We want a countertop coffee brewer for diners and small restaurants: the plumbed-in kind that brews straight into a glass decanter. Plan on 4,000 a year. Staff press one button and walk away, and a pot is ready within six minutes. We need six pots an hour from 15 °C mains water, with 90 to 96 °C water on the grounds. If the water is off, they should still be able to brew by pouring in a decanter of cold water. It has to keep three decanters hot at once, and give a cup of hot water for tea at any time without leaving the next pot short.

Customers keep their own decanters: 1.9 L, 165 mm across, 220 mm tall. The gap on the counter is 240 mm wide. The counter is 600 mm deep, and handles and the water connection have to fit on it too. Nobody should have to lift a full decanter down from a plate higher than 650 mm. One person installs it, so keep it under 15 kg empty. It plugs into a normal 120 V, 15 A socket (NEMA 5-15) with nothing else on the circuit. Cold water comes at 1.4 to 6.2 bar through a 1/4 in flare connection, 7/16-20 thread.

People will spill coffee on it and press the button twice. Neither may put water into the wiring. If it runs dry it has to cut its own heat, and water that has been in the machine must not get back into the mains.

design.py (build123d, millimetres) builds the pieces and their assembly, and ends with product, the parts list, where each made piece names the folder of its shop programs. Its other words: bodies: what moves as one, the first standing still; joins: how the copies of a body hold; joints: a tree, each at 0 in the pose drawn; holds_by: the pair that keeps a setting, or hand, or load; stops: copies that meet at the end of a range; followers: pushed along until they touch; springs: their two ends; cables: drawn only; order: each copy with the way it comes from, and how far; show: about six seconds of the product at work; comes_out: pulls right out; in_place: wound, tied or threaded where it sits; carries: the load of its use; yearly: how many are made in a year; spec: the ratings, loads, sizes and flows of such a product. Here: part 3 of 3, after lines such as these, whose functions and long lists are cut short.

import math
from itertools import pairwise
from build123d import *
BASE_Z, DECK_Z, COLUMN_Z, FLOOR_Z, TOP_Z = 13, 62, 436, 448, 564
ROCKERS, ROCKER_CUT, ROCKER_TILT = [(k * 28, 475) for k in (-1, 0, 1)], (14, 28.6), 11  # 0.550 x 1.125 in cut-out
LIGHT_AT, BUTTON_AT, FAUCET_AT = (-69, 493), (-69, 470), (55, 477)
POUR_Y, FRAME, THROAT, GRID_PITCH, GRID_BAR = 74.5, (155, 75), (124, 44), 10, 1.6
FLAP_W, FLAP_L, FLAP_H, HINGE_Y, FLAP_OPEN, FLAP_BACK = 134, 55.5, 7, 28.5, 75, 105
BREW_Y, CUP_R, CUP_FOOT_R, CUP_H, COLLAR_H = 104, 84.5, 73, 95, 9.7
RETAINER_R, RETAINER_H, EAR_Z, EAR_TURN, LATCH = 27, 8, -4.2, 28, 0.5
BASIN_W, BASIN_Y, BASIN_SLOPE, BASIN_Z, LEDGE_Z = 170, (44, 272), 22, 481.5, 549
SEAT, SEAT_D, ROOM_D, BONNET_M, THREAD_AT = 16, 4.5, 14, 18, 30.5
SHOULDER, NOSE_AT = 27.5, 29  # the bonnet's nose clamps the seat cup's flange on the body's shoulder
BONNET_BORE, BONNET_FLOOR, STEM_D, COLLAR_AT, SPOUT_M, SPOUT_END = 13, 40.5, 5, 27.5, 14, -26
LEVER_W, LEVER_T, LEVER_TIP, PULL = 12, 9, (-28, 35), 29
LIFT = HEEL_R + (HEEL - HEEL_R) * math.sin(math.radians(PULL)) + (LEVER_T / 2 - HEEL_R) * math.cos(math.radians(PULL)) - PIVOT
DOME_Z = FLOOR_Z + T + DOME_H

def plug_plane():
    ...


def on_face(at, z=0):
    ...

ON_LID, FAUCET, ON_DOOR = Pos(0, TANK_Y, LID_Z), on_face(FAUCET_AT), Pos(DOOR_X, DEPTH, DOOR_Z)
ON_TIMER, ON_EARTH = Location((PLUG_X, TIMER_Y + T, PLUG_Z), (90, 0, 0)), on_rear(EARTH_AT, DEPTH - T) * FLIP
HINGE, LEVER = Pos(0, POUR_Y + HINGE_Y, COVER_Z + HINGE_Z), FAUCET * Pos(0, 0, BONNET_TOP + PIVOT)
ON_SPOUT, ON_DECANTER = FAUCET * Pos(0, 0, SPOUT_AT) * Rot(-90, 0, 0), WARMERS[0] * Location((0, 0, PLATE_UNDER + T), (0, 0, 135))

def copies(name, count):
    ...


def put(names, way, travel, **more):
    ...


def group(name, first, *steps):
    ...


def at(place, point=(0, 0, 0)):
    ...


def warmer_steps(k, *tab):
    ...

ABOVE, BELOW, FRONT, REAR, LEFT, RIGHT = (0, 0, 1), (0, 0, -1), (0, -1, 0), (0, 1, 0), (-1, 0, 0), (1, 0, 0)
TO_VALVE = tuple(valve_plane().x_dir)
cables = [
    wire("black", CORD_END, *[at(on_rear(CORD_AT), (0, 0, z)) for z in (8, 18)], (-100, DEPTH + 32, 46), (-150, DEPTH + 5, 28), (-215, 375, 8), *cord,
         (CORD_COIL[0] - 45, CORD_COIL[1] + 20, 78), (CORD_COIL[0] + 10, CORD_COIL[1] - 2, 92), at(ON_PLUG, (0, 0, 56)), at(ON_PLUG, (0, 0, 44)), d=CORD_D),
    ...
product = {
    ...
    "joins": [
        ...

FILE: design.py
        *[[a + "-1", b + "-1", "press"] for a, b in (
            ("Clinch nut", "Strap"), ("Handle pin", "Stem"), ("Brew tube", "Outlet elbow"), ("Brew tube", "Sprayer elbow"), ("Inlet elbow", "Basin"), ("Inlet elbow", "Dip tube"),
            ("Vent hose", "Basin"), ("Vent hose", "Vent tube"), ("Relief hose", "Basin"), ("Relief hose", "Shutoff valve"), ("Fill hose", "Basin"), ("Fill hose", "Check valve"))],
        ["Braided hose-1", "Coil check valve-1", "press"], *[[a, "Solenoid valve-1", "press"] for a in ("Coil check valve-1", "Check valve-1")],  # push-on collets with their own seals
        *[[pin, "Pour frame-1", "press"] for pin in copies("Hinge pin", 2)], ["Decanter-1", "Warmer plate-1", "rests"],
    ],

    "joints": [
        {"name": "lid", "type": "hinge", "on": "frame", "moves": "lid", "at": at(HINGE), "axis": LEFT, "range": [-FLAP_OPEN, FLAP_BACK - FLAP_OPEN], "holds_by": ["Hinge pin-1", "Pour lid-1"]},
        {"name": "chamber", "type": "slide", "on": "frame", "moves": "chamber", "at": (0, BREW_Y, COLUMN_Z), "axis": FRONT, "range": [0, 190], "comes_out": True},
        {"name": "stem", "type": "slide", "on": "frame", "moves": "stem", "at": at(FAUCET), "axis": FRONT, "range": [0, LIFT]},
        {"name": "faucet", "type": "hinge", "on": "stem", "moves": "handle", "at": at(LEVER), "axis": RIGHT, "range": [0, PULL]},
        {"name": "brew", "type": "slide", "on": "frame", "moves": "button", "at": at(on_face(BUTTON_AT)), "axis": REAR, "range": [0, 2]},
        {"name": "timer", "type": "hinge", "on": "frame", "moves": "knob", "at": at(ON_TIMER), "axis": REAR, "range": [-90, 180]},
        *[{"name": f"warmer {k}", "type": "hinge", "on": "frame", "moves": f"rocker {k}", "at": at(on_face(p, 1)), "axis": RIGHT, "range": [0, 2 * ROCKER_TILT]} for k, p in enumerate(ROCKERS, 1)],
    ],
    "followers": [{"joint": "stem", "between": ["Faucet handle-1", "Bonnet-1"], "toward": -1}],
    "stops": [{"joint": "lid", "at": angle, "between": ["Pour lid-1", "Pour frame-1"]} for angle in (-FLAP_OPEN, FLAP_BACK - FLAP_OPEN)]
    + [{"joint": "chamber", "at": 0, "between": ["Brew chamber-1", "Front panel-1"]}, {"joint": "stem", "at": LIFT, "between": ["Stem-1", "Bonnet-1"]}],
    "springs": [{"copy": "Spring-1", "from": ["stem", at(FAUCET, (0, 0, COLLAR_AT))], "to": ["frame", at(FAUCET, (0, 0, BONNET_FLOOR))]},
                {"copy": "Seat cup-1", "from": ["stem", at(FAUCET, (0, 0, SEAT))], "to": ["frame", at(FAUCET, (0, 0, NOSE_AT))]}],  # the rubber bell shortens as the stem lifts
    "cables": cables,
    "order": [
        {"put": ["Head tray-1"]},
        group("brew head", "Spray dome-1", put("Spray retainer-1", BELOW, 20)), put("@brew head", ABOVE, 130), put(copies("Strap stud", 2), ABOVE, 130), put("Tank stand-1", ABOVE, 130),
        put("Faucet plate-1", REAR, 30), put("Earth tab-3", ABOVE, 130),
        group("left wall", "Left cheek-1", put("Basin ledge-1", RIGHT, 30), put("Left side-1", BELOW, 30), put("Timer bracket-1", RIGHT, 70)), put("@left wall", LEFT, 80),
        group("right wall", "Right cheek-1", put("Basin ledge-2", LEFT, 30), put("Right side-1", BELOW, 30)), put("@right wall", RIGHT, 80),
        group("back", "Rear panel-1", put(["Earth stud-1", "Earth tab-1"], FRONT, 20)), put("@back", REAR, 30),
        put(copies("Grommet", 3), ABOVE, 130), put(["Strain relief-1", "Fuse holder-1"], REAR, 60),
        put("Earth lug-1", FRONT, 20), put("Earth washer-1", FRONT, 20), put("Earth nut-1", FRONT, 20), put(["Mains plug-1", "Plug contacts-1"], ABOVE, 50),
        {"put": ["Timer-1", "Timer knob-1"], "path": [[0, 20, 0], [0, 0, -60], [30, 0, 0], [0, -330, 0]]}, put(copies("Timer screw", 2), FRONT, 40),
        group("inlet", "Solenoid door-1", put("Solenoid valve-1", FRONT, 50), put(copies("Valve screw", 2), REAR, 20)), put("@inlet", REAR, 70),
        put(copies("Door screw", 2), REAR, 20), {"put": ["Coil check valve-1"], "path": [[0, 0, 20], [0, -420, 0]]}, put("Braided hose-1", ABOVE, 470),
        put("Tank-1", ABOVE, 430), put("Lid gasket-1", ABOVE, 130),
        group("coil", "Water coil-1", put(copies("Coil fitting", 2), ABOVE, 20), put("Coil tie-1", ABOVE, 30), put(copies("Coil seal", 2), ABOVE, 30)),
        group("element", "Tank element-1", put(copies("Element seal", 2), ABOVE, 40)),

        group("tank lid", "Tank lid-1", put("Thermostat bracket-1", ABOVE, 20), put([*copies("Limiter stud", 2), "Lid pad-1", "Vent tube-1", "Earth tab-4"], ABOVE, 20), put("Dip tube-1", BELOW, 30),
              put("Limiter-1", ABOVE, 20), put(copies("Limiter washer", 2), ABOVE, 30), put(copies("Limiter nut", 2), ABOVE, 30), put("Capillary seal-1", ABOVE, 20), put("Thermostat-1", ABOVE, 280),
              put("Capillary nut-1", BELOW, 300), put(copies("Thermostat screw", 2), FRONT, 20), put("@element", BELOW, 330), put(copies("Element nut", 2), ABOVE, 40),
              put("@coil", BELOW, 320), put(copies("Coil nut", 2), ABOVE, 30)),
        put("@tank lid", ABOVE, 420), put(copies("Strap spacer", 2), ABOVE, 130),
        group("strap", "Strap-1", put("Clinch nut-1", BELOW, 20), put("Strap screw-1", ABOVE, 30)), put("@strap", ABOVE, 130), put(copies("Strap nut", 2), ABOVE, 110),
        group("feed", "Valve tube-1", put("Tube nut-2", BELOW, 20), put("Tube nut-4", [-v for v in TO_VALVE], 20), put("Shutoff valve-1", [-v for v in TO_VALVE], 30)), put("@feed", ABOVE, 120),
        put("Terminal block-1", ABOVE, 80), put(copies("Block screw", 2), REAR, 20),
        put("Decal-1", FRONT, 20), put("Faucet washer-1", REAR, 20), put("Faucet nut-1", REAR, 20),
        group("hot line", "Faucet tube-1", put("Tube nut-1", BELOW, 20), put("Tube nut-3", FRONT, 20)), put("@hot line", ABOVE, 120),
        group("valve", "Stem-1", put("Seat cup-1", REAR, 20), put("Spring-1", FRONT, 30)),
        group("faucet", "Faucet body-1", put("Spout-1", BELOW, 20), put("@valve", FRONT, 30), put("Bonnet-1", FRONT, 30), put("Faucet clip-1", BELOW, 40),
              put("Aerator cap-1", BELOW, 20), put("Faucet handle-1", FRONT, 40), put("Handle pin-1", RIGHT, 30)),
        put("@faucet", FRONT, 40),
        *[put([f"Warmer switch-{k}", f"Rocker-{k}"], FRONT, 40) for k in (1, 2, 3)], put("Ready light-1", FRONT, 40), put(["Brew switch-1", "Brew button-1"], FRONT, 40),
        group("outlet", "Outlet elbow-1", put("Hose clamp-3", FRONT, 20)), group("sprayer", "Sprayer elbow-1", put("Hose clamp-4", REAR, 20)),  # the clamps are pinched once all is in place
        group("brew line", "Brew tube-1", put("@outlet", REAR, 20), put("@sprayer", FRONT, 20)), put("@brew line", ABOVE, 130),
        *[group(name, hose, put(f"{clamp}-1", FRONT, 20), put(f"{clamp}-2", BELOW, 20)) for name, hose, clamp in (("drain", "Inlet elbow-1", "Elbow clamp"), ("vent", "Vent hose-1", "Vent clamp"))],
        group("relief", "Relief hose-1", put("Vent clamp-3", FRONT, 20), put("Vent clamp-4", BELOW, 20)),
        group("basin", "Basin-1", put("@drain", REAR, 20), put("@vent", REAR, 20), put("@relief", REAR, 20)), put("@basin", ABOVE, 130),
        group("fill", "Fill hose-1", put("Hose clamp-2", BELOW, 20), put("Check valve-1", BELOW, 20)),
        {"put": ["@fill"], "in_place": "threaded"}, put("Hose clamp-1", REAR, 30),  # the hose is threaded up through its grommet, and this clamp rides on it
        {"put": ["Splash guard-1"], "path": [[0, 0, 2], [0, 6, 0], [0, 0, 40]]}, put(copies("Basin screw", 4), ABOVE, 30),
        group("front", "Front panel-1", put("Panel rib-1", REAR, 30), *warmer_steps(1, "Earth tab-2")),
        put("@front", FRONT, 260), put(copies("Panel screw", 2), BELOW, 20),
        group("bottom", "Bottom plate-1", put(copies("Rivet nut", 4), BELOW, 20)), put("@bottom", BELOW, 30),
        put(copies("Bottom screw", 8), BELOW, 20), put(copies("Levelling foot", 4), BELOW, 30),
        group("top", "Top cover-1", *warmer_steps(2), *warmer_steps(3, "Earth tab-5")), {"put": ["@top"], "path": [[0, 8, 0], [0, 0, 40]]}, put(copies("Cover screw", 2), REAR, 20),
        group("pour-over", "Pour frame-1", put("Pour lid-1", ABOVE, 20), put("Hinge pin-1", LEFT, 20), put("Hinge pin-2", RIGHT, 20)), put("@pour-over", ABOVE, 30),
        put("Timer plug-1", tuple(plug_plane().z_dir), 20), put("Spray gasket-1", BELOW, 30),
        put("Spray disk-1", BELOW, 30, turn={"at": (0, BREW_Y, DOME_Z), "axis": ABOVE, "angle": -EAR_TURN}),
        put("Brew chamber-1", FRONT, 200), {"put": ["Decanter-1", "Decanter handle-1"], "path": [[0, 0, 15], [0, -230, 0]]},
    ],
    "show": [{"move": {"chamber": 100}, "seconds": 0.9}, {"move": {"chamber": 0}, "seconds": 0.9}, {"move": {"lid": -FLAP_OPEN}, "seconds": 0.7},
             {"move": {f"warmer {k}": 2 * ROCKER_TILT for k in (1, 2, 3)}, "seconds": 0.4}, {"light": True, "seconds": 0.6},
             {"move": {"brew": 2}, "seconds": 0.3}, {"move": {"brew": 0}, "seconds": 0.3},
             {"move": {"faucet": PULL}, "seconds": 0.8}, {"move": {"faucet": 0}, "seconds": 0.6}, {"move": {"lid": 0}, "seconds": 0.7}],
    "carries": [{"on": [plate], "newtons": 25} for plate in copies("Warmer plate", 3)] + [{"on": ["Brew chamber-1"], "newtons": 20}, {"on": ["Tank-1"], "newtons": 55}],
    "spec": {
        "volts": 120, "watts": 1708, "size": [None, None, 625],
        "loads": [{"in": "Water coil-1", "bar": 8}, {"in": "Faucet body-1", "bar": 8}, {"joint": "faucet", "newtons": 100}, {"joint": "lid", "newtons": 50}],
        "hot": {"Tank element-1": 110, **{element: 180 for element in copies("Warmer element", 3)}},
        "work": [{"drive": "faucet", "by": "finger", "out": "stem", "travel": 2}],
        "flows": [
            {"of": "water", "bar": 0, "in": (0, POUR_Y + 10, LEDGE_Z - 2), "out": (0, BREW_Y, DOME_Z - 4), "bore": 6},
            {"of": "water", "bar": 6.2, "in": at(ON_DOOR, (0, 28, 0)), "out": at(ON_SPOUT, (0, 0, SPOUT_END + 2)), "open": {"faucet": PULL}, "shut": {"faucet": 0}, "bore": 1.5}],
    },
}
